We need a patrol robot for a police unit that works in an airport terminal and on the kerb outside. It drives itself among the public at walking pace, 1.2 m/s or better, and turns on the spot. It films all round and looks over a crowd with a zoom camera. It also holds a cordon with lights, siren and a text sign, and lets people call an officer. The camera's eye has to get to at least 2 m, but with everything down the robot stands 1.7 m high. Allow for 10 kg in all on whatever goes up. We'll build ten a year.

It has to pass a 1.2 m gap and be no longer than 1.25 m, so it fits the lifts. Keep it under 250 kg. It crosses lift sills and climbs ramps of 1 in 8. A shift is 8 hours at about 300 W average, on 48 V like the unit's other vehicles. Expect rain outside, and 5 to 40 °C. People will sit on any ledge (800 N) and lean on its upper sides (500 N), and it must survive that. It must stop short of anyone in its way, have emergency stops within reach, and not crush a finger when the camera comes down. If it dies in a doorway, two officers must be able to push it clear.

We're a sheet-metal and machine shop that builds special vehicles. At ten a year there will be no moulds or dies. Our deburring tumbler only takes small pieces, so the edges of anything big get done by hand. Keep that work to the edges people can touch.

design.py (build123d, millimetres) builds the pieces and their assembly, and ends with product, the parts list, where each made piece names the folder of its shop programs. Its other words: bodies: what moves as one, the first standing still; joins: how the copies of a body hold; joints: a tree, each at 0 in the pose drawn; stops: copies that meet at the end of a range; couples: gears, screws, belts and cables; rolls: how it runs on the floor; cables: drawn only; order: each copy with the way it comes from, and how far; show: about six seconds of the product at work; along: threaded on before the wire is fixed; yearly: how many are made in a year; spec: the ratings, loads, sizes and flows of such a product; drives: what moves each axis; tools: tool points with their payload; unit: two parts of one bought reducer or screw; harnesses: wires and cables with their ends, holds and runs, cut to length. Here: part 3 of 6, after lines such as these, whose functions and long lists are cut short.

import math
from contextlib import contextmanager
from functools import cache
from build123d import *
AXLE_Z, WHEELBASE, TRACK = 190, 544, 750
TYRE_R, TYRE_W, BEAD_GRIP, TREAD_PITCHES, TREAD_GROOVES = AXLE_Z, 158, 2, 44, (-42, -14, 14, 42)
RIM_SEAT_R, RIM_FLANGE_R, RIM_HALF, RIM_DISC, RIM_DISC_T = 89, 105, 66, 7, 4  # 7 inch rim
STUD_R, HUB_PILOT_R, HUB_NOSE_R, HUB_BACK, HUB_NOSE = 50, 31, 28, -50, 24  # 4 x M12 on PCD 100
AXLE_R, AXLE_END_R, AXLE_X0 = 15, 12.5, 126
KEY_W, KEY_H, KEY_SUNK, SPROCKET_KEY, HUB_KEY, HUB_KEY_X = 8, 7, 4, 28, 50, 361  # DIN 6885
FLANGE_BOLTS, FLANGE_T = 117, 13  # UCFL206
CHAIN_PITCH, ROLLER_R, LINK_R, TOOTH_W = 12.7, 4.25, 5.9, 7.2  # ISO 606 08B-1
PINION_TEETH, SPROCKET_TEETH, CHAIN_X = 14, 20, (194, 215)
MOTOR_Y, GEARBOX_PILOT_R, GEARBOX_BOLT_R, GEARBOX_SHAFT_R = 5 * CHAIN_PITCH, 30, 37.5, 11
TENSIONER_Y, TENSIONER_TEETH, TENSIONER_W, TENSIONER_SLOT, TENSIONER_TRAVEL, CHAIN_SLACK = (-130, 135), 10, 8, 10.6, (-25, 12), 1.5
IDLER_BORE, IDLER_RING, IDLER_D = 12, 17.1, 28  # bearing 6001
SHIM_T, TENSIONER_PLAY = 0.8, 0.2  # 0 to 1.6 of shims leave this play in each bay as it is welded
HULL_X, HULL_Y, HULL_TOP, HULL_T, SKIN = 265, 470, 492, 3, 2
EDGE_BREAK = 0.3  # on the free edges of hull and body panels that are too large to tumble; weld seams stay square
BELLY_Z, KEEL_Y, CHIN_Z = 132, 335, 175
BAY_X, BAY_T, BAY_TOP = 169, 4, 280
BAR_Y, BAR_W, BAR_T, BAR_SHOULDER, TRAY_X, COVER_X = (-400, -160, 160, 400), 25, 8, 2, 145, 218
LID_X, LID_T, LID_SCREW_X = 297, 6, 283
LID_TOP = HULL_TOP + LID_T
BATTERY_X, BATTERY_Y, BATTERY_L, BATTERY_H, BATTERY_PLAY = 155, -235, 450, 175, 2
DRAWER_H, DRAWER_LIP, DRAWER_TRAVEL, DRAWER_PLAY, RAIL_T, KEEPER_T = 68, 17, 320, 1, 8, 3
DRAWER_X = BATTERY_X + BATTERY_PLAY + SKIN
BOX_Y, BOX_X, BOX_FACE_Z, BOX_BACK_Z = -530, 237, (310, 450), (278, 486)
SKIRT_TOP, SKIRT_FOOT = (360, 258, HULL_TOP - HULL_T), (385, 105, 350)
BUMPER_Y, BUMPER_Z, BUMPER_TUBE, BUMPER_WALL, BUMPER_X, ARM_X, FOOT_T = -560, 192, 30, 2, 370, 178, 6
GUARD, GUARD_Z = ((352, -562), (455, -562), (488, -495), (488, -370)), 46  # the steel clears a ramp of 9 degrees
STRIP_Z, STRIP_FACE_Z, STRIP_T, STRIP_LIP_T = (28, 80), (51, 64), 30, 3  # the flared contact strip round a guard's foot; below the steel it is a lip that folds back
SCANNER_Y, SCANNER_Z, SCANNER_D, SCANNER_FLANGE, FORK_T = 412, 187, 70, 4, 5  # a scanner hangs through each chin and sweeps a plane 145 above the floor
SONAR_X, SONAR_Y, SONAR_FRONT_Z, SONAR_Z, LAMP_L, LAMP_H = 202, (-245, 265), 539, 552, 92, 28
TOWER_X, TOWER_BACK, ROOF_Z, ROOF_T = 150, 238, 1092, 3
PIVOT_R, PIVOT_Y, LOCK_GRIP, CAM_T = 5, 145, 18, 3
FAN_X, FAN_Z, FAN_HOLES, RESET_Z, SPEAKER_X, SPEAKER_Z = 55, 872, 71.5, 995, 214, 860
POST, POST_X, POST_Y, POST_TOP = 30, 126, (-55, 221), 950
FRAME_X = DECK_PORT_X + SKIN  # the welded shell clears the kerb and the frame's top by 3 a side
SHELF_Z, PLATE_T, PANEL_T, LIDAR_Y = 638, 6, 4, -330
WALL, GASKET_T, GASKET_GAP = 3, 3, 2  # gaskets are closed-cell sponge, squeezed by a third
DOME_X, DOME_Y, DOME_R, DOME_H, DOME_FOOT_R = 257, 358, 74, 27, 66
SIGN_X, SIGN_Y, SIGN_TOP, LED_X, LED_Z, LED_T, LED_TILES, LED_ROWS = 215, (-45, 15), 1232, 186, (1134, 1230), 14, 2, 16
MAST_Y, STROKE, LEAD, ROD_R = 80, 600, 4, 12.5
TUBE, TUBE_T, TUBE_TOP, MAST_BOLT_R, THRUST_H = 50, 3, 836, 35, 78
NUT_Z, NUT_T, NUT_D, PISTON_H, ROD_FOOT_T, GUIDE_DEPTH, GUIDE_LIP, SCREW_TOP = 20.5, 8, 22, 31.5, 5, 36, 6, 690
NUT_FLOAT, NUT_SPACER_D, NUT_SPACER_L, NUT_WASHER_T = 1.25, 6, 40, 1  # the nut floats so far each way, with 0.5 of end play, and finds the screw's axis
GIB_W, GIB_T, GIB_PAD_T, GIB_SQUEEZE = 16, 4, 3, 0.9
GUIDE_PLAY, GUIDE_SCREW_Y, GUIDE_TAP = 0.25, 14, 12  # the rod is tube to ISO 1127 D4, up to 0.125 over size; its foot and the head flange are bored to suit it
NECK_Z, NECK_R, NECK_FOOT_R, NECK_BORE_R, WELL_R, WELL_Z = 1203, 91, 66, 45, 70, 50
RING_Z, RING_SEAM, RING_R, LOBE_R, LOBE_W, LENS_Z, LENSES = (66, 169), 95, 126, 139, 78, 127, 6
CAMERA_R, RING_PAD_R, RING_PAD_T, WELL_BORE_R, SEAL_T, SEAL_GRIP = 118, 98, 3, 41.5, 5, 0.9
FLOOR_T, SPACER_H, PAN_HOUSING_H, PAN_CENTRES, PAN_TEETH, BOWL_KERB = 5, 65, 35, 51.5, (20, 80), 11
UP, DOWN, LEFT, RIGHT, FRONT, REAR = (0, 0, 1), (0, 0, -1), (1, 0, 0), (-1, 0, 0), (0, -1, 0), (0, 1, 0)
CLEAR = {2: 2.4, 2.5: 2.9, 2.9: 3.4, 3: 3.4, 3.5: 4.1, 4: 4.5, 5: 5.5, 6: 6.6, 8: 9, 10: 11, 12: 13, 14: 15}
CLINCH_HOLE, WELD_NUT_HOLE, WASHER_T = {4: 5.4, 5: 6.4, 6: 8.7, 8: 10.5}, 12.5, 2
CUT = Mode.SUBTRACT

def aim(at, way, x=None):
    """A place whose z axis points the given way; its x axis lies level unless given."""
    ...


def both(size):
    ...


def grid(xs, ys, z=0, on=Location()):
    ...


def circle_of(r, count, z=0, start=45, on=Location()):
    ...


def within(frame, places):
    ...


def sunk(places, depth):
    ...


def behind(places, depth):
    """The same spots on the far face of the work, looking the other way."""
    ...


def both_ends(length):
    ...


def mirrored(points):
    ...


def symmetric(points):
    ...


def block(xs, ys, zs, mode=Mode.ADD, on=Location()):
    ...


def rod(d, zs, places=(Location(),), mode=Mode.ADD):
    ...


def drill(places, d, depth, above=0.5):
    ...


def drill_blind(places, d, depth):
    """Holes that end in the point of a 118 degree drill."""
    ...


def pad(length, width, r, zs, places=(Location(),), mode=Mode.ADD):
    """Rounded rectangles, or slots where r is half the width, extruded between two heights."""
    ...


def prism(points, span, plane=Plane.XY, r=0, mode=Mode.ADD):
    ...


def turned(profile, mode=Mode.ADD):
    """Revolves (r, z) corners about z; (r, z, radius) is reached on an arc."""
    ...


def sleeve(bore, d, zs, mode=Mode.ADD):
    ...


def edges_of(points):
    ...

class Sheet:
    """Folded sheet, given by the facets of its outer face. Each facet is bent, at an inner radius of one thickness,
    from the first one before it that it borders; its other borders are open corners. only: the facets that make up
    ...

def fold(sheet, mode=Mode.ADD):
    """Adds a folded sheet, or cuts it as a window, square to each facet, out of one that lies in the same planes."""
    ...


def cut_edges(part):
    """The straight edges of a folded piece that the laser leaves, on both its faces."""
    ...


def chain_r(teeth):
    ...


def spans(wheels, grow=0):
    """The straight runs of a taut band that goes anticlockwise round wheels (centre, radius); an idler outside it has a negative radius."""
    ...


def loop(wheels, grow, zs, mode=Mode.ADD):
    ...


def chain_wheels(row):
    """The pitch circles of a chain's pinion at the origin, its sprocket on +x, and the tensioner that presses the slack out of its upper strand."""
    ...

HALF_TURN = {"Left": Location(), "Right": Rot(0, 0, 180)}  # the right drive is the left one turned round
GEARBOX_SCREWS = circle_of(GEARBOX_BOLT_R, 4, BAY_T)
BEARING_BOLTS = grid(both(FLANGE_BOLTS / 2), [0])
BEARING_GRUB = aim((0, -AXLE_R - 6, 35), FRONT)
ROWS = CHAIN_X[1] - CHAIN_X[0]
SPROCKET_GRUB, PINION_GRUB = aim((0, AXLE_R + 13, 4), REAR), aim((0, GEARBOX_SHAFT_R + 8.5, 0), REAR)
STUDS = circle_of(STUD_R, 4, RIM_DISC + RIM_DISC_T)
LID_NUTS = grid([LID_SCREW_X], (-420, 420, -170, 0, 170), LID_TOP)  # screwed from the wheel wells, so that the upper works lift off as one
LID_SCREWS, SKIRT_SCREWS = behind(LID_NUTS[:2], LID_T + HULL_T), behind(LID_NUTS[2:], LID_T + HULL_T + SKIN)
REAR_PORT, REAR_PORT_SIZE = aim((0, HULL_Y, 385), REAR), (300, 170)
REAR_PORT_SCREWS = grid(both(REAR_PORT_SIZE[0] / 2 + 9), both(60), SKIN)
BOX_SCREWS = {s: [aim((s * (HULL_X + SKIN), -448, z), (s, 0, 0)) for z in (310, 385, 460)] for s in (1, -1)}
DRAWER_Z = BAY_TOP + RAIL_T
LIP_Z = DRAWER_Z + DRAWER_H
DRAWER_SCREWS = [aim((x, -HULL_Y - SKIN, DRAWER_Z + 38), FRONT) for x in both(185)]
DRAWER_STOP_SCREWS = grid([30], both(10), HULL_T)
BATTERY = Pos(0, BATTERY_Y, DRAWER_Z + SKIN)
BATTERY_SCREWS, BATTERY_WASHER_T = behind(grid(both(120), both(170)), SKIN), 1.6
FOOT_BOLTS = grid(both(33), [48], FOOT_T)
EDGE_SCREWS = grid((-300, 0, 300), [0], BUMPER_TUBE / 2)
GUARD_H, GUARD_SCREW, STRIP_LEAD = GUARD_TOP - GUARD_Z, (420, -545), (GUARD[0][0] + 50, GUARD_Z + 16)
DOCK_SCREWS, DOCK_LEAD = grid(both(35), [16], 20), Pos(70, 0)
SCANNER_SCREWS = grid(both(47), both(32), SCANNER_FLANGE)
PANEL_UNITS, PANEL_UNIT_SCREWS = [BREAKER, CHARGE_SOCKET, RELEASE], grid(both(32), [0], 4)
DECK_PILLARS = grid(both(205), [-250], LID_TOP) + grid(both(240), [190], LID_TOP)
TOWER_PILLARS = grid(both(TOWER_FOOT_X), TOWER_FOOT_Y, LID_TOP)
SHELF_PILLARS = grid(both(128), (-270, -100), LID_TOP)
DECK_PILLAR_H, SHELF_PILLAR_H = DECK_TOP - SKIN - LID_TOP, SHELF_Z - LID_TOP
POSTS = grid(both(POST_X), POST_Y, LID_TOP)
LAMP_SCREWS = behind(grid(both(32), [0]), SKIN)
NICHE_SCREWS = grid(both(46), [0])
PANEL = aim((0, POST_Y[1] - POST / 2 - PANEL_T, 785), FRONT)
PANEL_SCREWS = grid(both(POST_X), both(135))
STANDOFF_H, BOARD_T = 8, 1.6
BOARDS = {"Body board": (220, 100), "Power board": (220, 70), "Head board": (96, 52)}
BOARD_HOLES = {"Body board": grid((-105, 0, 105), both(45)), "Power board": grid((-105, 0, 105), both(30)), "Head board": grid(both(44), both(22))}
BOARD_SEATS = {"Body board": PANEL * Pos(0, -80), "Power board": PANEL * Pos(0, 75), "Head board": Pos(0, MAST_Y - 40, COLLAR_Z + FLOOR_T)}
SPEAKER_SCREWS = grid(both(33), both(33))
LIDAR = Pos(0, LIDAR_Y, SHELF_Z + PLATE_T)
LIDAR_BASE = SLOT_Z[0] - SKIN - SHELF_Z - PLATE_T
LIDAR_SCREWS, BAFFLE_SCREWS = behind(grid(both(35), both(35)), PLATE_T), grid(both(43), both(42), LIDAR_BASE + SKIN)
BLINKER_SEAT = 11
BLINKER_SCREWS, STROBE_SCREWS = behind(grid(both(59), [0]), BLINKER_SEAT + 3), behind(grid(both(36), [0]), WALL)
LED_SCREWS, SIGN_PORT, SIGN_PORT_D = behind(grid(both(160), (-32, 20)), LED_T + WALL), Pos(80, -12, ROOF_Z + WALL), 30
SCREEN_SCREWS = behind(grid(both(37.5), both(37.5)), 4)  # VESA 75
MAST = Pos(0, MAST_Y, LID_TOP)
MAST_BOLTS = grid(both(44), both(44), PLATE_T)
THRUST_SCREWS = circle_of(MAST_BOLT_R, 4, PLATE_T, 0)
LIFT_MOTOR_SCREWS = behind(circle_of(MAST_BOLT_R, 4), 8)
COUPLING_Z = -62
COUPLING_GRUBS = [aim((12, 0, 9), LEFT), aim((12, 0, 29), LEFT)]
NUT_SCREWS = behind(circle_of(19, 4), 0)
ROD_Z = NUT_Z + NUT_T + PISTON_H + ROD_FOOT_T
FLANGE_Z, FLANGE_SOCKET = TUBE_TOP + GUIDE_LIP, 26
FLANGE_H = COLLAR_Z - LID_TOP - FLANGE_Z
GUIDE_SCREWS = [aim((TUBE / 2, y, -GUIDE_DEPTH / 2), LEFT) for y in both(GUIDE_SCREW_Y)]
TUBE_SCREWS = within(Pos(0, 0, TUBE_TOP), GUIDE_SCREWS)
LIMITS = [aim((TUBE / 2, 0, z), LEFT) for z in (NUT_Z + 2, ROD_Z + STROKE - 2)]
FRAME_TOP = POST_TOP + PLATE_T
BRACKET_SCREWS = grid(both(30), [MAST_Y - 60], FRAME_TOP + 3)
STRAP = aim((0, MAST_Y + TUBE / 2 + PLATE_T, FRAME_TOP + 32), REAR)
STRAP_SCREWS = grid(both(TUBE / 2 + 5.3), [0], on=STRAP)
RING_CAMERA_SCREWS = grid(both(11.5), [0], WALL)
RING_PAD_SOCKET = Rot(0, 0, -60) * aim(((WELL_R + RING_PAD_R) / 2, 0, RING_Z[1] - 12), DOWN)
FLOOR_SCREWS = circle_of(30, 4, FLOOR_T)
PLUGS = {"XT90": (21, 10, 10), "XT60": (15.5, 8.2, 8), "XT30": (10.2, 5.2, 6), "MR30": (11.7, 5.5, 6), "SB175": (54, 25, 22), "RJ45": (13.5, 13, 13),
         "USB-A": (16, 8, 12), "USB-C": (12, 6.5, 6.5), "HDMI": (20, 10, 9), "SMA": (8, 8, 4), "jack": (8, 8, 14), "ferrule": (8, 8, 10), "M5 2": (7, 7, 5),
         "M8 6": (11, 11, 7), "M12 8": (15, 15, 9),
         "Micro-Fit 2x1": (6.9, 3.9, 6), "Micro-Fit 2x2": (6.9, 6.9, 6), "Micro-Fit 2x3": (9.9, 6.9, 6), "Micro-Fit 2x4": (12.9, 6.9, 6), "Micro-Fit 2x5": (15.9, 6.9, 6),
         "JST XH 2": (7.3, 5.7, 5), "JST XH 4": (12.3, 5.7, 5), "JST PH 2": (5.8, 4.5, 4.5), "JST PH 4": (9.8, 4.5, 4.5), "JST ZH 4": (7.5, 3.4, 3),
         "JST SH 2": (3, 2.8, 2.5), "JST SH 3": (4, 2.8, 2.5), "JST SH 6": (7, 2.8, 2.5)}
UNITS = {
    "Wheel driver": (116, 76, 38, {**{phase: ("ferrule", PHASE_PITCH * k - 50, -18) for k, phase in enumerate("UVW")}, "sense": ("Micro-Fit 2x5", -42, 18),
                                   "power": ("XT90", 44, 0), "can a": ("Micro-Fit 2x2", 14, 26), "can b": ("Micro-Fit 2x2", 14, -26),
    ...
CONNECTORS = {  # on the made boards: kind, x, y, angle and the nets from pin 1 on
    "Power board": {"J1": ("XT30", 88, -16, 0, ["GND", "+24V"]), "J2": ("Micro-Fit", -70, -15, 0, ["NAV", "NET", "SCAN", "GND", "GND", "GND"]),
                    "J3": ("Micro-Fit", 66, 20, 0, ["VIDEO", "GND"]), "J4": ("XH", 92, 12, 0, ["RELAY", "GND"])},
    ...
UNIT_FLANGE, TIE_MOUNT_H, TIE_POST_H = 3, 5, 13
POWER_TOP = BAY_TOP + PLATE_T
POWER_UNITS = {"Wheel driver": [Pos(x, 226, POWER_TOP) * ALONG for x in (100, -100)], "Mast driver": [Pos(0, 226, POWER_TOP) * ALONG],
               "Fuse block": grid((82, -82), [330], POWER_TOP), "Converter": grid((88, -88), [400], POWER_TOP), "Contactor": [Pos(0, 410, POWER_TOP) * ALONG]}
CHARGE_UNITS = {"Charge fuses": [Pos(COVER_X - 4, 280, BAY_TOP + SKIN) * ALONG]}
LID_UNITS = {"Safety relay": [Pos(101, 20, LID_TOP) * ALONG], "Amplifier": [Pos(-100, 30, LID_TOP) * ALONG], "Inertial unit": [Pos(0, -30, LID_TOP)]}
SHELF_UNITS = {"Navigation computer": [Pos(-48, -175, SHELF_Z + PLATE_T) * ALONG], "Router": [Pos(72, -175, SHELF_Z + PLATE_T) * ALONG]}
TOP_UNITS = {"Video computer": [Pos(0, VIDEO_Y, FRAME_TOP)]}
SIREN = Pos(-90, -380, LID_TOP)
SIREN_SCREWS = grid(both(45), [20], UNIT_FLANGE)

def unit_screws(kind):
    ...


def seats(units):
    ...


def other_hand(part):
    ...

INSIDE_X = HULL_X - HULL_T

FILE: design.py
def make_rear_cover(edge_break=EDGE_BREAK):
    with BuildPart() as cover:
        pad(REAR_PORT_SIZE[0] + 36, REAR_PORT_SIZE[1] + 26, 8, (0, SKIN))
        if edge_break:
            chamfer(cover.edges().filter_by(Plane.XY), edge_break)
        drill(REAR_PORT_SCREWS, CLEAR[5], 3)
    return cover.part


def make_chain_cover():
    with BuildPart() as cover:
        pad(INSIDE_X - 3 - BAY_X, 2 * HULL_Y - 14, 4, (0, SKIN), [Pos((INSIDE_X - 3 + BAY_X) / 2 - COVER_X, 0)])
        drill(grid([0], BAR_Y, SKIN), CLEAR[5], 3)
        drill(within(Pos(-COVER_X, 0, -BAY_TOP), seats(CHARGE_UNITS)), CLINCH_HOLE[4], 6)
    return cover.part


def front_box_sheet():
    x, y, (z0, z1), (low, high) = HULL_X + SKIN, -HULL_Y - 2.5, BOX_FACE_Z, BOX_BACK_Z
    flank = [(BOX_X, BOX_Y, z0), (BOX_X, BOX_Y, z1), (x, y, high), (x, y, low)]
    lap = [(x, y, low), (x, y, high), (x, y + 38, high), (x, y + 38, low)]
    return Sheet(SKIN, FRONT, symmetric(flank[:2]), flank, mirrored(flank), lap, mirrored(lap), symmetric(flank[1:3]), symmetric([flank[0], flank[3]]))


def make_front_box(edge_break=EDGE_BREAK):
    with BuildPart() as box:
        fold(front_box_sheet())
        if edge_break:  # on the outer face only; it runs out at the creases
            free, sheet = cut_edges(box.part), front_box_sheet()
            breaks = [aim(edge.center(), edge % 0, n) * Box(edge_break * math.sqrt(2), edge_break * math.sqrt(2), edge.length, rotation=(0, 0, 45), mode=Mode.PRIVATE)
                      for flat, n in zip(sheet.flats, sheet.normals) for face in box.faces().filter_by(GeomType.PLANE)
                      if face.normal_at().dot(n) > 0.9999 and abs((face.center() - flat[0]).dot(n)) < 0.01 for edge in face.edges() if edge in free]
            add(breaks, mode=CUT)
        drill(BOX_SCREWS[1] + BOX_SCREWS[-1], CLEAR[5] + 0.3, 3)
    return box.part


def skirt_sheet():
    (x, y, z), foot = SKIRT_TOP, SKIRT_FOOT
    return Sheet(SKIN, UP, [(HULL_X + 5, -y, z), (x, -y, z), (x, y, z), (HULL_X + 5, y, z)], [(x, -y, z), (x, y, z), foot, (foot[0], -foot[1], foot[2])])


def make_skirt(edge_break=EDGE_BREAK):
    with BuildPart() as skirt:
        fold(skirt_sheet())
        if edge_break:
            chamfer(cut_edges(skirt.part), edge_break)
        drill(SKIRT_SCREWS, CLEAR[6], 3)
    return skirt.part


def drawer_sheet():
    x, y0, y1, z = DRAWER_X, -HULL_Y, BATTERY_Y + BATTERY_L / 2, DRAWER_Z
    wall = [(x, y0, z), (x, y1, z), (x, y1, LIP_Z), (x, y0, LIP_Z)]
    ear = [(x, y0, z + 22), (x, y0, z + 54), (x + 42, y0, z + 54), (x + 42, y0, z + 22)]
    lip = [(x, y0 + DRAWER_TRAVEL, LIP_Z), (x, y1, LIP_Z), (x + DRAWER_LIP, y1, LIP_Z), (x + DRAWER_LIP, y0 + DRAWER_TRAVEL, LIP_Z)]
    return Sheet(SKIN, DOWN, symmetric([(x, y0 + SKIN, z), (x, y1, z)]), wall, mirrored(wall), ear, mirrored(ear), lip, mirrored(lip))


def make_drawer():
    with BuildPart() as drawer:
        fold(drawer_sheet())
        drill(DRAWER_SCREWS, CLEAR[6], 3)
        drill(within(BATTERY, BATTERY_SCREWS), 8, 3)  # wide, for the scatter of the pack's threads
        pad(200, 340, 20, (-3, 1), [BATTERY], CUT)
    return drawer.part


RAIL_Y, KEEPER_HALF = sum(BAR_Y[:2]) / 2, 176
KEEPER_SCREWS = grid([COVER_X], both(BAR_Y[1] - RAIL_Y), BAY_TOP + SKIN + KEEPER_T)


def drawer_keeper_sheet():
    web, foot, top = DRAWER_X + DRAWER_LIP + 6, BAY_TOP + SKIN, LIP_Z + SKIN + 1
    section = [(COVER_X + 14, foot), (web, foot), (web, top), (DRAWER_X + 2, top)]
    return Sheet(KEEPER_T, DOWN, *[[(x, -KEEPER_HALF, z), (x, KEEPER_HALF, z), (u, KEEPER_HALF, w), (u, -KEEPER_HALF, w)] for (x, z), (u, w) in zip(section, section[1:])])


def make_drawer_keeper():
    """Reaches over the drawer's lip, so that the drawn battery cannot tip"""
    with BuildPart() as keeper:
        fold(drawer_keeper_sheet())
        drill(KEEPER_SCREWS, CLEAR[5], 4)
    return keeper.part


def make_drawer_stop():
    """Covers the notch by which the drawer's lip came in; it is unscrewed to lift the battery away"""
    with BuildPart() as stop:
        pad(42, 38, 3, (0, HULL_T), [Pos(21, 0)])
        drill(DRAWER_STOP_SCREWS, CLEAR[5], 4)
    return stop.part


RAIL_W, RAIL_H, RAIL_HALF, RAIL_SINK, RAIL_X = 35, 25, 180, 11.6, DRAWER_X + DRAWER_PLAY + RAIL_T
RAIL_SCREWS = grid(both((BAR_Y[1] - BAR_Y[0]) / 2), [RAIL_X - TRAY_X], RAIL_T)


def make_drawer_rail():
    with BuildPart() as rail:
        prism([(0, 0), (RAIL_W, 0), (RAIL_W, RAIL_T), (RAIL_T, RAIL_T), (RAIL_T, RAIL_H), (0, RAIL_H)], both(RAIL_HALF), Plane.YZ)
        with Locations(*RAIL_SCREWS):
            CounterSinkHole(CLEAR[5] / 2, RAIL_SINK / 2, RAIL_T, 90)
    return rail.part


POWER_PLATE_SCREWS = grid(both(TRAY_X), BAR_Y[2:], POWER_TOP)


def make_power_plate():
    with BuildPart() as plate:
        prism(symmetric([(BAY_X - 3, 147), (BAY_X - 3, 455)]), (BAY_TOP, POWER_TOP), r=6)
        drill(POWER_PLATE_SCREWS, CLEAR[5], 7)
        drill(seats(POWER_UNITS), 4, 10)
    return plate.part


def make_lid():
    with BuildPart() as lid:
        prism(symmetric([(HULL_X + 8, -HULL_Y), (LID_X, 25 - HULL_Y), (LID_X, HULL_Y - 25), (HULL_X + 8, HULL_Y)]), (HULL_TOP, LID_TOP))
        drill([turn * nut for turn in HALF_TURN.values() for nut in LID_NUTS], CLINCH_HOLE[6], 7)
        drill(POSTS + DECK_PILLARS + TOWER_PILLARS + SHELF_PILLARS, CLEAR[8], 7)
        drill([MAST], 88, 7)
        drill(within(MAST, MAST_BOLTS), CLINCH_HOLE[8], 13)
        drill(seats(LID_UNITS) + within(SIREN, SIREN_SCREWS), 4, 10)
        prism(symmetric([(105, 148), (105, 255), (190, 255), (190, 425)]), (HULL_TOP, LID_TOP), r=15, mode=CUT)
    return lid.part


# ---------------------------------------------------------------- bumper

BEAM_HALF, ARM_L = BUMPER_X, -HULL_Y - FOOT_T - BUMPER_Y - BUMPER_TUBE / 2
EDGE_SOCKET, ARM_VENTS = Pos(45, 0, BUMPER_TUBE / 2), grid(both(ARM_X), [0], BUMPER_TUBE / 2)
STRIP_SOCKETS, SOCKET_HOLE = grid(both(250), [0], BUMPER_TUBE / 2), 14


def square_tube(side, wall, zs, place=Location()):
    pad(side, side, wall, zs, [place])
    block(both(side / 2 - wall), both(side / 2 - wall), zs, CUT, place)


def make_bumper_beam():
    with BuildPart() as beam:
        square_tube(BUMPER_TUBE, BUMPER_WALL, both(BEAM_HALF), Rot(0, 90, 0))
        drill(EDGE_SCREWS, CLEAR[5], BUMPER_TUBE)
        drill([EDGE_SOCKET, *STRIP_SOCKETS], SOCKET_HOLE, BUMPER_TUBE)
        drill(EDGE_SCREWS, 10, 3)  # the heads pass the rear wall
        drill(ARM_VENTS, CLEAR[5], 3)
    return beam.part


def make_bumper_arm():
    with BuildPart() as arm:
        square_tube(BUMPER_TUBE, BUMPER_WALL, (0, ARM_L))
    return arm.part


def make_bumper_foot():
    with BuildPart() as foot:
        prism(symmetric([(24, -22), (50, 30), (50, 65)]), (0, FOOT_T), r=6)
        drill(FOOT_BOLTS, CLEAR[10], 7)
    return foot.part


def wheel_guard_sheet():
    return Sheet(HULL_T, FRONT, *[[(*a, -GUARD_H / 2), (*b, -GUARD_H / 2), (*b, GUARD_H / 2), (*a, GUARD_H / 2)] for a, b in zip(GUARD, GUARD[1:])])


def make_wheel_guard():
    """Drawn about its middle height: turned over, it serves the other side."""
    a, b = Vector(GUARD[1]), Vector(GUARD[2])
    slant = aim((a + b) / 2, (b - a).cross(Vector(UP)))
    with BuildPart() as guard:
        fold(wheel_guard_sheet())
        slots = [aim((x, GUARD[0][1], 0), FRONT) for x in (GUARD[0][0] + 22, GUARD[1][0] - 22)] + [aim((GUARD[3][0], GUARD[3][1] - 60, 0), LEFT)]
        pad(6, 56, 3, (-4, 1), [*slots, slant * Pos(-24, 0)], CUT)
        pad(28, 6, 3, (-4, 1), [slant], CUT)  # at the middle height
        drill([aim((STRIP_LEAD[0], GUARD[0][1], z), FRONT) for z in both(GUARD_Z + GUARD_H / 2 - STRIP_LEAD[1])], 7, 4)  # for the contact strip's lead
    return guard.part


def make_guard_top():
    """Closes the top of a wheel guard and carries a knock on it into the beam; turned over, it serves the other side."""
    (_, front), (corner, _), (side, back), _ = GUARD
    heel, y = BEAM_HALF - 70, front + HULL_T
    with BuildPart() as top:
        prism([(heel, y), (corner - 2, y), (side - 4, back - 1), (BEAM_HALF, y + 70), (heel, y + 18)], both(FOOT_T / 2), r=4)
        drill([Pos(*GUARD_SCREW, FOOT_T / 2)], CLEAR[5], 7)
    return top.part


# ---------------------------------------------------------------- axles and hubs

AXLE_STEP, AXLE_L = TRACK / 2 + HUB_BACK - AXLE_X0, TRACK / 2 + HUB_NOSE - 1 - AXLE_X0
AXLE = [(0, 0), (AXLE_R - 1, 0), (AXLE_R, 1), (AXLE_R, AXLE_STEP - 0.5), (AXLE_R - 0.5, AXLE_STEP), (AXLE_END_R - 0.02, AXLE_STEP),
        (AXLE_END_R - 0.02, AXLE_L - 1), (AXLE_END_R - 1, AXLE_L), (0, AXLE_L)]
KEYWAYS = [(SPROCKET_KEY, aim((0, AXLE_R - KEY_SUNK, sum(CHAIN_X) / 2 - AXLE_X0), REAR, UP)),
           (HUB_KEY, aim((0, AXLE_END_R - KEY_SUNK, HUB_KEY_X - AXLE_X0), REAR, UP))]
AXLE_TAP = 32


def make_axle():
    with BuildPart() as axle:
        turned(AXLE)
        for length, seat in KEYWAYS:
            pad(length, KEY_W, KEY_W / 2, (0, 6), [seat], CUT)
        drill_blind([Pos(0, 0, AXLE_L)], 12, AXLE_TAP)
    return axle.part


HUB_FLANGE_T, HUB_WASHER_T, CAP_GROOVE = 12, 5, (2 * HUB_NOSE_R - 1.4, 15, 18)
HUB = [(AXLE_END_R + 0.6, HUB_BACK), (24, HUB_BACK), (25, HUB_BACK + 1), (25, RIM_DISC - HUB_FLANGE_T), (62, RIM_DISC - HUB_FLANGE_T), (63, RIM_DISC - HUB_FLANGE_T + 1),
       (63, RIM_DISC - 1), (62, RIM_DISC), (HUB_PILOT_R - 0.1, RIM_DISC), (HUB_PILOT_R - 0.1, 13), (HUB_PILOT_R - 1, 14), (HUB_NOSE_R, 14),
       (HUB_NOSE_R, HUB_NOSE - 1), (HUB_NOSE_R - 1, HUB_NOSE), (AXLE_END_R + 0.6, HUB_NOSE), (AXLE_END_R, HUB_NOSE - 0.6), (AXLE_END_R, HUB_BACK + 0.6)]
KEY_PROUD = KEY_H - KEY_SUNK + 0.3


def make_hub():
    with BuildPart() as hub:
        turned(HUB)
        sleeve(CAP_GROOVE[0], 2 * HUB_PILOT_R, CAP_GROOVE[1:], CUT)
        block(both(KEY_W / 2), (0, AXLE_END_R + KEY_PROUD), (HUB_BACK, HUB_NOSE), CUT)
        drill(STUDS, 12, 20)
    return hub.part


SLEEVE_R, SLEEVE_BORE, SLEEVE_NOSE_R, SPIGOT_L, RECESS_L = 11, 10.2, 8, 13, 5.5
SLEEVES = [(round(x - TENSIONER_W / 2 - SHIM_T - TENSIONER_PLAY - BAY_X - BAY_T), round(INSIDE_X - x - TENSIONER_W / 2)) for x in CHAIN_X]  # inboard and outboard

def sleeve_profile(length):
    """The inboard sleeve's spigot carries shims and idler and enters the outboard sleeve, so that a tensioner goes into its bay as one."""
    bore, r = SLEEVE_BORE / 2, IDLER_BORE / 2
    spigot = [(bore, -SPIGOT_L), (r - 0.32, -SPIGOT_L), (r - 0.02, 0.3 - SPIGOT_L), (r - 0.02, 0)]
    recess = [(bore, RECESS_L), (r + 0.02, RECESS_L), (r + 0.02, 0.3), (r + 0.32, 0)]
    return [*(spigot if length in dict(SLEEVES) else recess),
            (SLEEVE_NOSE_R, 0), (SLEEVE_NOSE_R, 2), (SLEEVE_R, 5), (SLEEVE_R, length - 0.5), (SLEEVE_R - 0.5, length), (bore, length)]


def make_tensioner_sleeve(length):
    """Its nose bears on the tensioner's inner ring: the bolt takes up the play and clamps steel from wall to wall, and the sprocket runs free"""
    with BuildPart() as spacer:
        turned(sleeve_profile(length))
    return spacer.part


# ---------------------------------------------------------------- tower frame

PILLAR_R, PILLAR_TAP = 12.5, 22


def pillar_profile(h):
    return [(0, 0), (PILLAR_R - 0.5, 0), (PILLAR_R, 0.5), (PILLAR_R, h - 0.5), (PILLAR_R - 0.5, h), (0, h)]


def pillar(h):
    with BuildPart() as part:
        turned(pillar_profile(h))
        drill_blind(both_ends(h), 8, PILLAR_TAP)
    return part.part


def make_deck_pillar():
    return pillar(DECK_PILLAR_H)


def make_shelf_pillar():
    return pillar(SHELF_PILLAR_H)


POST_SIDE = symmetric([(4, 6), (8.2, 10.2), (8.2, 12.8), (4.1, 12.8), (4.1, 15), (14, 15)][::-1])  # 30 x 30 profile, slot 8
POST_OUTLINE = [p for turn in range(4) for x, y in POST_SIDE for p in [((x, y), (-y, x), (-x, -y), (y, -x))[turn]]]
POST_CORE, POST_TAP, POST_L = 6.8, 18, POST_TOP - LID_TOP


def make_post():
    with BuildPart() as post:
        prism(POST_OUTLINE, (0, POST_L))
        rod(POST_CORE, (0, POST_L), mode=CUT)
        drill(both_ends(POST_L), 8, POST_TAP)
    return post.part


def make_frame_top():
    with BuildPart() as plate:
        prism(symmetric([(110, -160), (FRAME_X, -120), (FRAME_X, TOWER_BACK - 4), (112, TOWER_BACK - 4), (104, TOWER_BACK - 14)]), (POST_TOP, FRAME_TOP), r=3)
        prism(symmetric([(118, MAST_Y - 42), (118, 192)]), (POST_TOP, FRAME_TOP), r=12, mode=CUT)
        pad(56, 40, 12, (POST_TOP, FRAME_TOP), grid(both(90), [2]), CUT)
        drill(sunk(POSTS, LID_TOP - FRAME_TOP), CLEAR[8], 7)
        drill(BRACKET_SCREWS, 5, 10)
        drill(seats(TOP_UNITS), 4, 10)
    return plate.part


def make_shelf():
    with BuildPart() as shelf:
        prism(symmetric([(60, LIDAR_Y - 55), (142, -285), (142, -82)]), (SHELF_Z, SHELF_Z + PLATE_T), r=6)
        drill(sunk(SHELF_PILLARS, -SHELF_PILLAR_H - PLATE_T), CLEAR[8], 7)
        drill(within(LIDAR, LIDAR_SCREWS), CLEAR[5], 7)
        drill(seats(SHELF_UNITS), 4, 10)
    return shelf.part


def make_board_panel():
    with BuildPart() as panel:
        pad(2 * POST_X + 22, 300, 6, (-PANEL_T, 0))
        pad(190, 44, 12, (-PANEL_T, 0), [Pos(0, 5)], CUT)
        drill(PANEL_SCREWS, CLEAR[6], 5)
        for name in ("Body board", "Power board"):
            drill(within(PANEL.inverse() * BOARD_SEATS[name], BOARD_HOLES[name]), 3, 5)
    return panel.part


def board(name):
    with BuildPart() as bare:
        pad(*BOARDS[name], 2, (0, BOARD_T))
        drill(sunk(BOARD_HOLES[name], -BOARD_T), 3.2, 2)
    return bare.part


def make_body_board():
    _, x, y, *_ = CONNECTORS["Body board"]["J11"]
    with BuildPart() as bare:
        add(board("Body board"))
        drill(grid(both(5.7), [-7.6], BOARD_T, Pos(x, y)), 3.45, 2)  # the RJ45 socket's pegs
    return bare.part


def make_power_board():
    return board("Power board")


def make_head_board():
    return board("Head board")


# ---------------------------------------------------------------- mast but for its rod

def make_mast_foot():
    with BuildPart() as foot:
        pad(112, 112, 10, (0, PLATE_T))
        drill([Pos(0, 0, PLATE_T)], 23, 7)
        drill(MAST_BOLTS, CLEAR[8], 7)
        drill(THRUST_SCREWS, CLEAR[5], 7)
    return foot.part


def make_mast_tube():
    with BuildPart() as tube:
        square_tube(TUBE, TUBE_T, (PLATE_T, TUBE_TOP))
        drill(TUBE_SCREWS, CLEAR[4], 4)
        drill(LIMITS, 8, 4)
    return tube.part


THRUST_SEAT_R = 13 - 0.008  # 26 N7
THRUST_HOUSING = [(25.6, -THRUST_H), (41, -THRUST_H), (42, 1 - THRUST_H), (42, -1), (41, 0), (13.5, 0), (THRUST_SEAT_R, -0.5), (THRUST_SEAT_R, -16),
                  (11.5, -16), (11.5, -20), (25.02, -20), (25.02, 0.6 - THRUST_H)]
THRUST_TAP = 16
THRUST_TAPS = sunk(THRUST_SCREWS, PLATE_T) + sunk(within(Pos(0, 0, -THRUST_H), LIFT_MOTOR_SCREWS), 8)
THRUST_PORTS = sunk(within(Pos(0, 0, COUPLING_Z), COUPLING_GRUBS), -30)


def make_thrust_housing():  # seat for two 7000 bearings; 50 pilot and PCD 70 of a size 60 gearbox
    with BuildPart() as housing:
        turned(THRUST_HOUSING)
        drill_blind(THRUST_TAPS, 5, THRUST_TAP)
        drill(THRUST_PORTS, 10, 22)
    return housing.part


PISTON_W, PISTON_BORE, GUIDE_W, GUIDE_BORE, WIPER_D, WIPER_H = TUBE - 2 * TUBE_T - 0.5, NUT_D + 2 * NUT_FLOAT, TUBE - 2 * TUBE_T - 0.3, 2 * ROD_R + GUIDE_PLAY, 33, 5
PISTON_HOLE = NUT_SPACER_D - 0.1
PISTON_SHIFT = 0.2  # toward the two walls that the gibs press it on
GUIDE_TAPS = sunk(GUIDE_SCREWS, (TUBE - GUIDE_W) / 2)
GIB_FLOOR = TUBE / 2 - TUBE_T - GIB_T - GIB_PAD_T + GIB_SQUEEZE
GIB_SIZE = (GIB_W - 0.3, PISTON_H - 0.3)
GIB_GROOVES = [aim(Vector(way) * GIB_FLOOR + (0, 0, PISTON_H / 2), way) for way in (RIGHT, FRONT)]


def make_piston():
    with BuildPart() as piston:
        pad(PISTON_W, PISTON_W, 3, (0, PISTON_H), [Pos(PISTON_SHIFT, PISTON_SHIFT)])
        rod(PISTON_BORE, (0, PISTON_H), mode=CUT)
        drill(NUT_SCREWS, PISTON_HOLE, PISTON_H)
        for groove in GIB_GROOVES:
            block(both(GIB_W / 2), both(PISTON_H), (0, 10), CUT, groove)
    return piston.part


def make_gib():
    """Each of two, on its foam pad, presses the piston flat on the far wall with about 70 N: the head's heading has no play up to 2.5 N m."""
    with BuildPart() as gib:
        pad(*GIB_SIZE, 1, (0, GIB_T))
    return gib.part


def make_gib_pad():  # microcellular polyurethane, 0.15 N/mm2 at 30 %; drawn free
    with BuildPart() as foam:
        pad(*GIB_SIZE, 1, (0, GIB_PAD_T))
    return foam.part


def make_rod_foot():
    with BuildPart() as foot:
        pad(41, 41, 3, (0, ROD_FOOT_T))
        rod(2 * ROD_R + 0.1, (0, ROD_FOOT_T), mode=CUT)
        drill(NUT_SCREWS, 4, 6)
    return foot.part


ROD_WALL, ROD_SUNK = 3, ROD_FOOT_T / 2  # the weld lies in the lower half of the foot's bore
ROD_L = FLANGE_Z + FLANGE_SOCKET - ROD_Z + ROD_SUNK
STOP_D, STOP_WALL, STOP_L = 32, 3, TUBE_TOP - GUIDE_DEPTH - STROKE - ROD_Z
ROD_PIN = aim((0, 20, FLANGE_SOCKET / 2), REAR)
ROD_HOLE = aim((0, ROD_R, ROD_L - FLANGE_SOCKET / 2), REAR)


def make_mast_rod():
    with BuildPart() as tube:
        sleeve(2 * (ROD_R - ROD_WALL), 2 * ROD_R, (0, ROD_L))
        drill([ROD_HOLE], 6, 30)
    return tube.part


def make_stop_sleeve():
    """Stands on the rod's foot and meets the guide at full stroke; of acetal, so that it passes the upper switch unseen."""
    with BuildPart() as stop:
        sleeve(STOP_D - 2 * STOP_WALL, STOP_D, (0, STOP_L))
    return stop.part


def make_guide():
    with BuildPart() as guide:
        pad(GUIDE_W, GUIDE_W, 3, (-GUIDE_DEPTH, 0))
        pad(TUBE, TUBE, 3, (0, GUIDE_LIP))
        drill([Pos(0, 0, GUIDE_LIP)], GUIDE_BORE, 50)
        drill([Pos(0, 0, GUIDE_LIP)], WIPER_D, WIPER_H)
        drill_blind(GUIDE_TAPS, 4, GUIDE_TAP)
    return guide.part


HEAD_FLANGE = [(13.1, 0), (20.5, 0), (21, 0.5), (21, FLANGE_SOCKET), (37.5, FLANGE_SOCKET), (38, FLANGE_SOCKET + 0.5), (38, FLANGE_H - 0.5), (37.5, FLANGE_H),
               (10, FLANGE_H), (10, FLANGE_SOCKET), (ROD_R + 0.05, FLANGE_SOCKET), (ROD_R + 0.05, 0.55)]


def make_head_flange():
    with BuildPart() as flange:
        turned(HEAD_FLANGE)
        drill(sunk(FLOOR_SCREWS, FLOOR_T - FLANGE_H), 6, FLANGE_H - FLANGE_SOCKET)
        drill([ROD_PIN], 6, 42, 2)
    return flange.part


def mast_bracket_sheet():
    y = MAST_Y - TUBE / 2
    return Sheet(3, DOWN, symmetric([(54, y - 47, FRAME_TOP), (54, y, FRAME_TOP)]), symmetric([(54, y, FRAME_TOP), (54, y, FRAME_TOP + 44)]))


def make_mast_bracket():
    with BuildPart() as bracket:
        fold(mast_bracket_sheet())
        pad(CLEAR[5], 10, CLEAR[5] / 2, (-4, 1), BRACKET_SCREWS, CUT)
        drill(sunk(STRAP_SCREWS, PLATE_T + TUBE), CLINCH_HOLE[5], 4)
    return bracket.part


def make_mast_strap():
    with BuildPart() as strap:
        pad(90, 22, 4, (-PLATE_T, 0), [STRAP])
        drill(STRAP_SCREWS, CLEAR[5], 7)
    return strap.part


# ---------------------------------------------------------------- bought: wheels and drives

def zigzag_groove():
    """A tread groove that runs round the tyre, 4 wide and swinging 3.5 to each side."""
    def station(k):
        angle, z = math.pi * k / TREAD_PITCHES, 3.5 * (-1) ** k
        corners = ((TYRE_R - 8, z - 2), (TYRE_R + 3, z - 2), (TYRE_R + 3, z + 2), (TYRE_R - 8, z + 2))
        return [Vector(r * math.cos(angle), r * math.sin(angle), h) for r, h in corners]

    stations, faces = [station(k) for k in range(2 * TREAD_PITCHES)], []
    for here, there in edges_of(stations):
        for k, ((a, b), (c, d)) in enumerate(zip(edges_of(here), edges_of(there))):
            faces += [Face(Wire.make_polygon(points)) for points in ([[a, b, d, c]] if k % 2 else [[a, b, d], [a, d, c]])]
    return Solid(Shell(faces))


def make_tyre():
    r, w, seat, half = TYRE_R, TYRE_W / 2, RIM_SEAT_R - BEAD_GRIP, RIM_HALF
    with BuildPart() as tyre:
        turned([(seat, -half), (RIM_FLANGE_R + 1, -half), (RIM_FLANGE_R + 3, 7 - w), (r - 22, 5 - w, -85), (r - 4, -54, -24), (r, -22), (r, 22), (r - 4, 54),
                (r - 22, w - 5, -24), (RIM_FLANGE_R + 3, w - 7, -85), (RIM_FLANGE_R + 1, half), (seat, half),
                (seat, half - 10), (RIM_FLANGE_R + 4, half - 5), (r - 26, w - 12, 60), (r - 12, 50, 18), (r - 12, -50), (r - 26, 12 - w, 18),
                (RIM_FLANGE_R + 4, 5 - half, 60), (seat, 10 - half)])
        with Locations(*[Pos(0, 0, z) * Rot(0, 0, 1) for z in TREAD_GROOVES]):
            add(zigzag_groove(), mode=CUT)
        with Locations(*[p * Rot(0, -s * 40, 0) for s in (1, -1) for p in circle_of(r - 8, TREAD_PITCHES, s * 66, 4)]):
            Box(9, 4, 30, mode=CUT)
    return tyre.part


def make_rim():
    seat, half, disc = RIM_SEAT_R, RIM_HALF, RIM_DISC
    bed = [(seat - 9, 30), (seat, 42), (seat, half), (RIM_FLANGE_R, half), (RIM_FLANGE_R, half + 7), (RIM_FLANGE_R - 3, half + 7), (RIM_FLANGE_R - 6, half + 3),
           (seat, half + 3), (seat - 3, half), (seat - 3, 43), (seat - 12, 31)]
    with BuildPart() as rim:
        turned([*[(r, -z) for r, z in reversed(bed)], *bed, (seat - 12, disc + 14), (66, disc + RIM_DISC_T), (HUB_PILOT_R, disc + RIM_DISC_T), (HUB_PILOT_R, disc),
                (67, disc), (seat - 12, disc + 9)])
        drill(STUDS, CLEAR[12], 5)
        rod(8, (0, 26), [aim((seat - 7, 0, 37), (-1, 0, 1))])  # valve
    return rim.part


def make_hub_cap():
    r, (_, low, high) = HUB_NOSE_R, CAP_GROOVE
    bead = [(r, high), (r - 0.5, high - 0.3), (r - 0.5, high - 1), (r, low)]
    with BuildPart() as cap:
        turned([(r, 14), (30.5, 14), (30, 44), (24, 50, -6), (0, 50), (0, 48), (24, 48), (r, 44, 4), *bead])
    return cap.part


def make_flange_bearing():  # UCFL206
    with BuildPart() as housing:
        prism(symmetric([(17, -36), (66, -14), (66, 14), (17, 36)]), (0, FLANGE_T))
        rod(31, (0, FLANGE_T), BEARING_BOLTS)
        turned([(0, 0), (40, 0), (40, FLANGE_T), (37, 31), (0, 31)])
        turned([(0, 0), (28, 0), (28, 8), (20.3, 8), (20.3, 28), (28, 28), (28, 31), (0, 31)], CUT)
        drill(sunk(BEARING_BOLTS, -FLANGE_T), 16, FLANGE_T)
    return housing.part


def make_bearing_insert():
    with BuildPart() as ring:
        sleeve(2 * AXLE_R, 40.4, (2.1, 40.2))
        drill([BEARING_GRUB], 6, 8)
    return ring.part


def chain_teeth(teeth, z):
    """One row of teeth, with a gap on +x."""
    r = chain_r(teeth)
    with BuildSketch(Plane.XY.offset(z - TOOTH_W / 2)) as row:
        Circle(r + 3)
        with PolarLocations(r, teeth):
            Circle(ROLLER_R + 0.05, mode=CUT)
            Polygon((-1.8, -3.8), (5, -7), (5, 7), (-1.8, 3.8), align=None, mode=CUT)
    extrude(row.sketch, TOOTH_W)


def make_sprocket():
    with BuildPart() as sprocket:
        chain_teeth(SPROCKET_TEETH, -ROWS / 2)
        rod(58, both((ROWS + TOOTH_W) / 2))
        rod(2 * AXLE_R, both(20), mode=CUT)
        block(both(KEY_W / 2), (0, AXLE_R + KEY_PROUD), both(20), CUT)
        drill([SPROCKET_GRUB], 6, 12, 3)
    return sprocket.part


def make_pinion():
    with BuildPart() as pinion:
        rod(42, both((ROWS + TOOTH_W) / 2))
        for z in both(ROWS / 2):
            chain_teeth(PINION_TEETH, z)
        rod(2 * GEARBOX_SHAFT_R, both(20), mode=CUT)
        block(both(3), (0, GEARBOX_SHAFT_R + 2.8), both(20), CUT)
        drill([PINION_GRUB], 6, 7, 3)
    return pinion.part


def make_tensioner():
    with BuildPart() as idler:
        chain_teeth(TENSIONER_TEETH, 0)
        rod(IDLER_D, both(TENSIONER_W), mode=CUT)
        with Locations((0, 0, -TENSIONER_W / 2)):
            add(make_outer_ring(IDLER_RING, IDLER_D, TENSIONER_W))
    return idler.part


def chain(row):
    """A roller chain; its link plates are drawn as two bands"""
    wheels = (_, small), (far, large), (idler, under) = chain_wheels(row)
    near = [p.position for p in circle_of(small, PINION_TEETH, start=0) if p.position.X < 0]
    back = sorted((p.position for p in circle_of(large, SPROCKET_TEETH, start=180, on=Pos(far)) if p.position.X > far.X - 1), key=lambda p: p.Y)
    rollers = [*near, *back, idler + (0, under)]
    for (a, b), (x0, x1) in zip(spans(wheels), edges_of([near[0].X, back[0].X, idler.X])):
        count = round(abs(x1 - x0) / CHAIN_PITCH)
        rollers += [a + (b - a) * ((x0 + (x1 - x0) * k / count - a.X) / (b - a).X) for k in range(1, count)]
    for (centre, r), teeth, gap in zip(wheels, (PINION_TEETH, SPROCKET_TEETH, TENSIONER_TEETH), (0, 0, -90)):
        for k, p in enumerate(rollers):
            if (p - centre).length < abs(r) + LINK_R:  # it is entering or leaving a gap
                rollers[k] = min((q.position for q in circle_of((p - centre).length, teeth, start=gap, on=Pos(centre))), key=lambda q: (q - p).length)
    with BuildPart() as links:
        for zs in ((-7.2, -3.9), (3.9, 7.2)):
            loop(wheels, LINK_R, zs)
        loop(wheels, -LINK_R, both(8), CUT)
        rod(2 * ROLLER_R, both(4), [Pos(p) for p in rollers])
        rod(4.45, both(8.5), [Pos(p) for p in rollers])
    return links.part


def make_long_chain():
    return chain(0)


def make_short_chain():
    return chain(1)


MOTOR_OUTLETS = [aim((0, 40, z), REAR) for z in (-150, -200)]
BRAKE_CABLE = aim((0, 54, -275), DOWN)


def make_wheel_gearmotor():
    with BuildPart() as case:
        turned([(0, 3), (GEARBOX_PILOT_R - 0.5, 3), (GEARBOX_PILOT_R, 2.5), (GEARBOX_PILOT_R, 0), (44, 0), (45, -1), (45, -95), (0, -95)])  # planetary gearbox
        pad(86, 86, 10, (-112, -95))  # motor adapter
        pad(80, 80, 12, (-215, -112))  # motor
        rod(78, (-255, -215))  # brake
        block(both(5), (36, 59), (-240, -234))  # its release lever
        block(both(5), (30, 59), (-275, -270))  # the stop for the release cable's sheath
        rod(2, (-36, -4), [BRAKE_CABLE])  # the cable's core
        turned([(0, -255), (33, -255), (33, -277), (30, -280), (0, -280)])  # encoder
        rod(24, (-1, 20), MOTOR_OUTLETS)
        drill([Pos(0, 0, 3)], 30.2, 23)
        drill(sunk(GEARBOX_SCREWS, BAY_T), 6, 15)
    return case.part


def make_gearmotor_shaft():
    with BuildPart() as shaft:
        turned([(0, -20), (15, -20), (15, 6), (GEARBOX_SHAFT_R, 6), (GEARBOX_SHAFT_R, 49), (GEARBOX_SHAFT_R - 1, 50), (0, 50)])
        pad(32, 6, 3, (0, 6), [aim((0, GEARBOX_SHAFT_R - 3.5, 32), REAR, UP)])
    return shaft.part


def make_key(length):
    with BuildPart() as key:
        pad(length, KEY_W, KEY_W / 2, (0, KEY_H))
    return key.part


def make_safety_edge():
    back, (plug, _, depth) = -BUMPER_TUBE / 2, PLUGS["M8 6"]
    with BuildPart() as edge:
        block(both(BUMPER_X), both(15), (back - 32, back))
        fillet(edge.edges().filter_by(Axis.X).group_by(Axis.Z)[0], 12)
        rod(SOCKET_HOLE - 1, (-BUMPER_TUBE, 0), [EDGE_SOCKET, *STRIP_SOCKETS])  # its rail leads each strip's own pair on to the six-pin socket
        drill([EDGE_SOCKET], plug + 0.4, depth + 0.2)
        rod(plug / 2, (-depth - 0.2, -1), [EDGE_SOCKET])
        for place in STRIP_SOCKETS:
            socket("M5 2", place)
        drill(sunk(EDGE_SCREWS, BUMPER_TUBE), 5, 12)
    return edge.part


STRIP_OUTLET = aim((STRIP_LEAD[0], GUARD[0][1] + HULL_T + 2, STRIP_LEAD[1]), REAR)


@cache
def make_left_guard_strip():
    (x, y), lip = GUARD[0], STRIP_T - STRIP_LIP_T
    profile = [(0, GUARD_Z), (lip, STRIP_FACE_Z[0]), (lip, STRIP_Z[0]), (STRIP_T, STRIP_Z[0]), (STRIP_T, STRIP_FACE_Z[1]), (0, STRIP_Z[1])]
    with BuildPart() as strip:
        with BuildLine() as path:
            Polyline(*GUARD)
        with BuildSketch(Plane.YZ.offset(x)) as section:
            Polygon(*[(y - proud, z) for proud, z in reversed(profile)], align=None)
        sweep(section.sketch, path.wire(), transition=Transition.RIGHT)
        rod(6, (-HULL_T - 3, 0), [STRIP_OUTLET])
    return strip.part


def make_right_guard_strip():
    return other_hand(make_left_guard_strip())


def make_dock_contacts():
    with BuildPart() as dock:
        pad(190, 52, 4, (0, 20))
        pad(72, 26, 2, (20, 24), grid(both(56), [-8]))
        rod(20, (-8, 0), [DOCK_LEAD])  # its leads' relief
        drill(DOCK_SCREWS, CLEAR[6], 21)
    return dock.part


BATTERY_SOCKET = aim((20, -BATTERY_L / 2 - 22, 140), LEFT, UP)  # above the handle, so that it is unplugged before the drawer moves
BATTERY_DATA = aim((105, -BATTERY_L / 2, 95), FRONT)


def socket(plug, place):
    length, width, depth = PLUGS[plug]
    block(both(length / 2 + 0.3), both(width / 2 + 0.3), (-depth - 0.2, 1), CUT, place)
    block(both(length / 4), both(width / 8), (-depth - 0.2, -1), on=place)  # its contacts


def make_battery():
    with BuildPart() as pack:
        pad(2 * BATTERY_X, BATTERY_L, 6, (0, BATTERY_H))
        chamfer(pack.edges().group_by(Axis.Z)[0], 3)
        for turn in HALF_TURN.values():  # a handle at each end and a grip in each flank
            block(both(70), (-BATTERY_L / 2 - 32, -BATTERY_L / 2), (86, 100), on=turn)
            block(both(58), (-BATTERY_L / 2 - 22, -BATTERY_L / 2), (86, 100), CUT, turn)
            pad(110, 32, 12, (-25, 1), [turn * aim((BATTERY_X, 0, 120), LEFT)], CUT)
        block(both(32), (-23, 17), (-55, 0), on=BATTERY_SOCKET)
        drill(sunk(BATTERY_SCREWS, SKIN), 6, 12)
        socket("SB175", BATTERY_SOCKET)
        socket("Micro-Fit 2x2", BATTERY_DATA)
    return pack.part


def panel_unit(depth):
    pad(78, 60, 8, (0, 4))
    rod(45, (-depth, 0))
    drill(PANEL_UNIT_SCREWS, CLEAR[4], 5)


BREAKER_TERMINALS = behind(grid(both(11), [0]), 45)


def make_main_breaker():  # case and handle as one
    with BuildPart() as breaker:
        panel_unit(45)
        rod(44, (4, 10))
        pad(12, 44, 4, (10, 24))
        for terminal in BREAKER_TERMINALS:
            socket("ferrule", terminal)
    return breaker.part


def make_charge_socket():
    with BuildPart() as inlet:
        panel_unit(30)
        turned([(0, 4), (23, 4), (23, 16), (20, 19), (0, 19)])
    return inlet.part


RELEASE_DEPTH = 50
RELEASE_CABLES = behind(grid(both(12), [0]), RELEASE_DEPTH + 8)


def make_release_body():
    with BuildPart() as body:
        panel_unit(RELEASE_DEPTH)
        rod(8, (-9, 0), RELEASE_CABLES)  # the cables' adjusters
        drill([Pos(0, 0, 4)], 16.2, 30)
    return body.part


def make_release_lever():
    with BuildPart() as lever:
        rod(16, (-26, 18))
        pad(16, 60, 6, (8, 18), [Pos(0, -16)])
        block(both(0.8), both(4), (12, 18), CUT)
    return lever.part


# ---------------------------------------------------------------- bought: electrical units

def make_unit(kind):
    """A cased unit on two flanges, with ribbed flanks and its sockets on top."""
    length, width, height, ports = UNITS[kind]
    with BuildPart() as case:
        pad(length + 20, width, 3, (0, UNIT_FLANGE))
        pad(length, width, 3, (UNIT_FLANGE, height))
        with Locations(*[Pos(0, y, z) for y in both(width / 2) for z in range(9, height - 4, 6)]):
            Box(length - 12, 4, 3, mode=CUT)
        drill(unit_screws(kind), CLEAR[4], 4)
        for plug, x, y in ports.values():
            socket(plug, Pos(x, y, height))
    return case.part


def make_siren():
    with BuildPart() as horn:
        turned([(0, -40), (26, -40), (26, -5), (38, 40), (35, 40), (20, 0), (10, 0), (6, 30), (0, 30)])
    with BuildPart() as siren:
        pad(104, 30, 4, (0, UNIT_FLANGE), [Pos(0, 20)])
        block(both(12), (8, 34), (0, 22))
        with Locations(aim((0, 0, 42), FRONT)):
            add(horn.part)
        drill(SIREN_SCREWS, CLEAR[4], 4)
    return siren.part


def make_lidar():
    with BuildPart() as scanner:
        pad(102, 102, 6, (0, LIDAR_BASE))
        turned([(0, LIDAR_BASE), (48, LIDAR_BASE), (48, LIDAR_BASE + 4), (45, LIDAR_BASE + 5), (48, LIDAR_BASE + 36), (48, LIDAR_BASE + 44), (0, LIDAR_BASE + 44)])
        drill(sunk(LIDAR_SCREWS, PLATE_T), 5, 12)
        drill(sunk(BAFFLE_SCREWS, SKIN), 4, 9)
    return scanner.part


SCANNER_SOCKET = aim((0, 40, 22), REAR)


def make_floor_scanner():
    """Hangs head down, and ends level with the belly"""
    r, low = SCANNER_D / 2, BELLY_Z - SCANNER_Z
    with BuildPart() as scanner:
        pad(108, 80, 6, (0, SCANNER_FLANGE))
        pad(80, 80, 6, (SCANNER_FLANGE, 40))
        turned([(0, low), (r - 2, low), (r, low + 2), (r, 0), (0, 0)])
        drill(SCANNER_SCREWS, CLEAR[5], SCANNER_FLANGE)
        socket("M12 8", SCANNER_SOCKET)
    return scanner.part


DEPTH_SOCKET = aim((-30, 0, -WALL - 25), DOWN)


def make_depth_camera():
    with BuildPart() as camera:
        pad(102, 25, 8, (-WALL - 25, -WALL))
        rod(10, (-WALL, -1), grid((-28, -8, 10, 28), [0]))
        drill(sunk(NICHE_SCREWS, WALL), 3, 7)
        socket("USB-C", DEPTH_SOCKET)
    return camera.part


def make_ring_camera():
    reach = LOBE_R - WALL - 0.5 - CAMERA_R
    with BuildPart() as camera:
        pad(30, 30, 3, (-22, 0))
        turned([(0, 0), (7, 0), (7, reach), (5.5, reach), (5, reach - 1), (0, reach)])
        drill(sunk(RING_CAMERA_SCREWS, WALL), 3, 7)
    return camera.part


def make_ring_pad():
    with BuildPart() as mat:
        sleeve(2 * WELL_R, 2 * RING_PAD_R, (RING_Z[1] - RING_PAD_T, RING_Z[1]))
        rod(12, (-10, 0), [RING_PAD_SOCKET])
        socket("JST PH 2", RING_PAD_SOCKET)
    return mat.part


SONAR_SOCKET, LAMP_SOCKET = aim((0, 0, -30), DOWN), aim((0, 0, 0), DOWN)


def make_sonar():
    with BuildPart() as sensor:
        turned([(0, -30), (8, -30), (8, 0), (12, 0), (11, 2.5), (8, 2.5), (8, 1.5), (0, 1.5)])
        socket("JST PH 4", SONAR_SOCKET)
    return sensor.part


def make_deck_lamp():
    with BuildPart() as lamp:
        pad(LAMP_L, LAMP_H, LAMP_H / 2, (0, 11))
        fillet(lamp.edges().group_by(Axis.Z)[-1], 5)
        rod(9, (11, 12), grid(range(-30, 31, 12), [0]))
        drill(sunk(LAMP_SCREWS, SKIN), 4, 8)
        socket("JST XH 2", LAMP_SOCKET)
    return lamp.part


def make_blinker():
    with BuildPart() as module:
        pad(128, 36, 3, (-BLINKER_SEAT - 3, -BLINKER_SEAT))
        pad(106, 36, 3, (-BLINKER_SEAT - 12, -BLINKER_SEAT - 3))
        pad(105, 11, 5.5, (-BLINKER_SEAT, -4), grid([0], both(10.5)))
        with Locations(*grid(range(-42, 43, 12), both(10.5), -3)):
            Cone(4.5, 2.5, 2)
        drill(BLINKER_SCREWS, CLEAR[2.9], 4)
    return module.part


def make_strobe():
    with BuildPart() as strobe:
        pad(112, 25, 4, (0, 8))
        chamfer(strobe.edges().group_by(Axis.Z)[-1], 1.5)
        with Locations(*grid(range(-45, 46, 18), [0], 6.5)):
            Cone(3, 7, 3, mode=CUT)
        drill(sunk(STROBE_SCREWS, WALL), 3, 6)
        socket("JST XH 2", LAMP_SOCKET)
    return strobe.part


def make_aerial():
    with BuildPart() as dome:
        turned([(0, -16), (8, -16), (8, 0), (DOME_FOOT_R, 0), (DOME_FOOT_R, GASKET_GAP), (DOME_R, GASKET_GAP), (DOME_R, 5), (15, DOME_H, -125), (0, DOME_H)])
    return dome.part


LED_SOCKET = aim((80, -25, -LED_T), DOWN)


def make_led_panel():
    height = LED_Z[1] - LED_Z[0]
    with BuildPart() as panel:
        block(both(LED_X), both(height / 2), (-LED_T, -1))
        with Locations((0, 0, -0.5)), GridLocations(2 * LED_X / LED_TILES, height / LED_ROWS, LED_TILES, LED_ROWS):
            Box(2 * LED_X / LED_TILES - 1, 3.5, 1)
        drill(sunk(LED_SCREWS, WALL), 3, 7)
        socket("JST XH 4", LED_SOCKET)
    return panel.part


SCREEN_SOCKETS = {"HDMI": aim((-12, 0, 0), DOWN), "Micro-Fit 2x1": aim((16, 0, 0), DOWN)}


def make_screen():
    with BuildPart() as screen:
        pad(210, 144, 6, (0, 24))
        pad(184, 118, 1, (23, 24), mode=CUT)
        drill(sunk(SCREEN_SCREWS, 4), 4, 8)
        for plug, place in SCREEN_SOCKETS.items():
            socket(plug, place)
    return screen.part


def make_push_button():  # body and cap as one
    with BuildPart() as button:
        turned([(0, -32), (11, -32), (11, 0), (16, 0), (14.5, 3), (10, 3), (10, 2), (9, 2), (9, 3.5), (0, 3.5)])
    return button.part


def make_stop_button():  # body and mushroom as one
    with BuildPart() as button:
        turned([(0, -36), (11, -36), (11, 0), (15, 0), (15, 10), (10, 10), (10, 17), (20, 17), (20, 24), (8, 30, -20), (0, 30)])
    return button.part


def make_microphone():
    with BuildPart() as capsule:
        turned([(0, 0), (10, 0), (10, 2), (6, 2), (6, 12), (0, 12)])
    return capsule.part


def make_speaker():
    with BuildPart() as speaker:
        pad(80, 80, 8, (-SKIN - 7, -SKIN))
        turned([(0, -9), (36, -9), (22, -26), (26, -26), (26, -42), (0, -42)])
        turned([(0, -SKIN), (33, -SKIN), (10, -16), (0, -12)], CUT)
        drill(sunk(SPEAKER_SCREWS, SKIN), 4, 7)
    return speaker.part


def make_fan():  # frame and rotor as one
    with BuildPart() as fan:
        pad(80, 80, 4, (0, 25))
        sleeve(32, 76, (0, 25), CUT)
        with Locations(*[p * Rot(40, 0, 0) for p in circle_of(26.5, 7, 12.5, 10)]):
            Box(24, 14, 1.2)
        drill(grid(both(FAN_HOLES / 2), both(FAN_HOLES / 2), 25), CLEAR[4], 26)
    return fan.part

def make_lock_body():
    with BuildPart() as body:
        turned([(5.6, -17.5), (8, -17.5), (8, 0), (11, 0), (9.5, 3), (5.6, 3)])
    return body.part


LOCK_TAP = aim((0, 0, 0.3 - LOCK_GRIP - CAM_T), DOWN)


def make_lock_barrel():
    with BuildPart() as barrel:
        rod(11, (-LOCK_GRIP, 3))
        block(both(3.5), both(3.5), (LOCK_TAP.position.Z, -LOCK_GRIP))
        block(both(4), both(0.8), (-4, 3), CUT)
        drill([LOCK_TAP], 4, 10)
    return barrel.part


def make_knob():
    with BuildPart() as knob:
        turned([(0, 0), (12, 0), (12, 2), (6, 4), (6, 9), (10, 12), (6, 19, -6), (0, 19)])
        drill([Rot(180, 0, 0)], 5, 12)
    return knob.part


def make_tie_mount():
    with BuildPart() as mount:
        pad(19, 19, 2, (0, 1.5))
        block(both(4.5), both(4), (1.5, TIE_MOUNT_H))
        block(both(2.5), both(5), (1.5, 3.5), CUT)
    return mount.part


def make_tie_post():
    with BuildPart() as post:
        rod(10, (0, TIE_POST_H))
        block(both(2.5), both(6), (TIE_POST_H - 3.5, TIE_POST_H - 1.5), CUT)
        drill([Rot(180, 0, 0)], 5, 8)
    return post.part
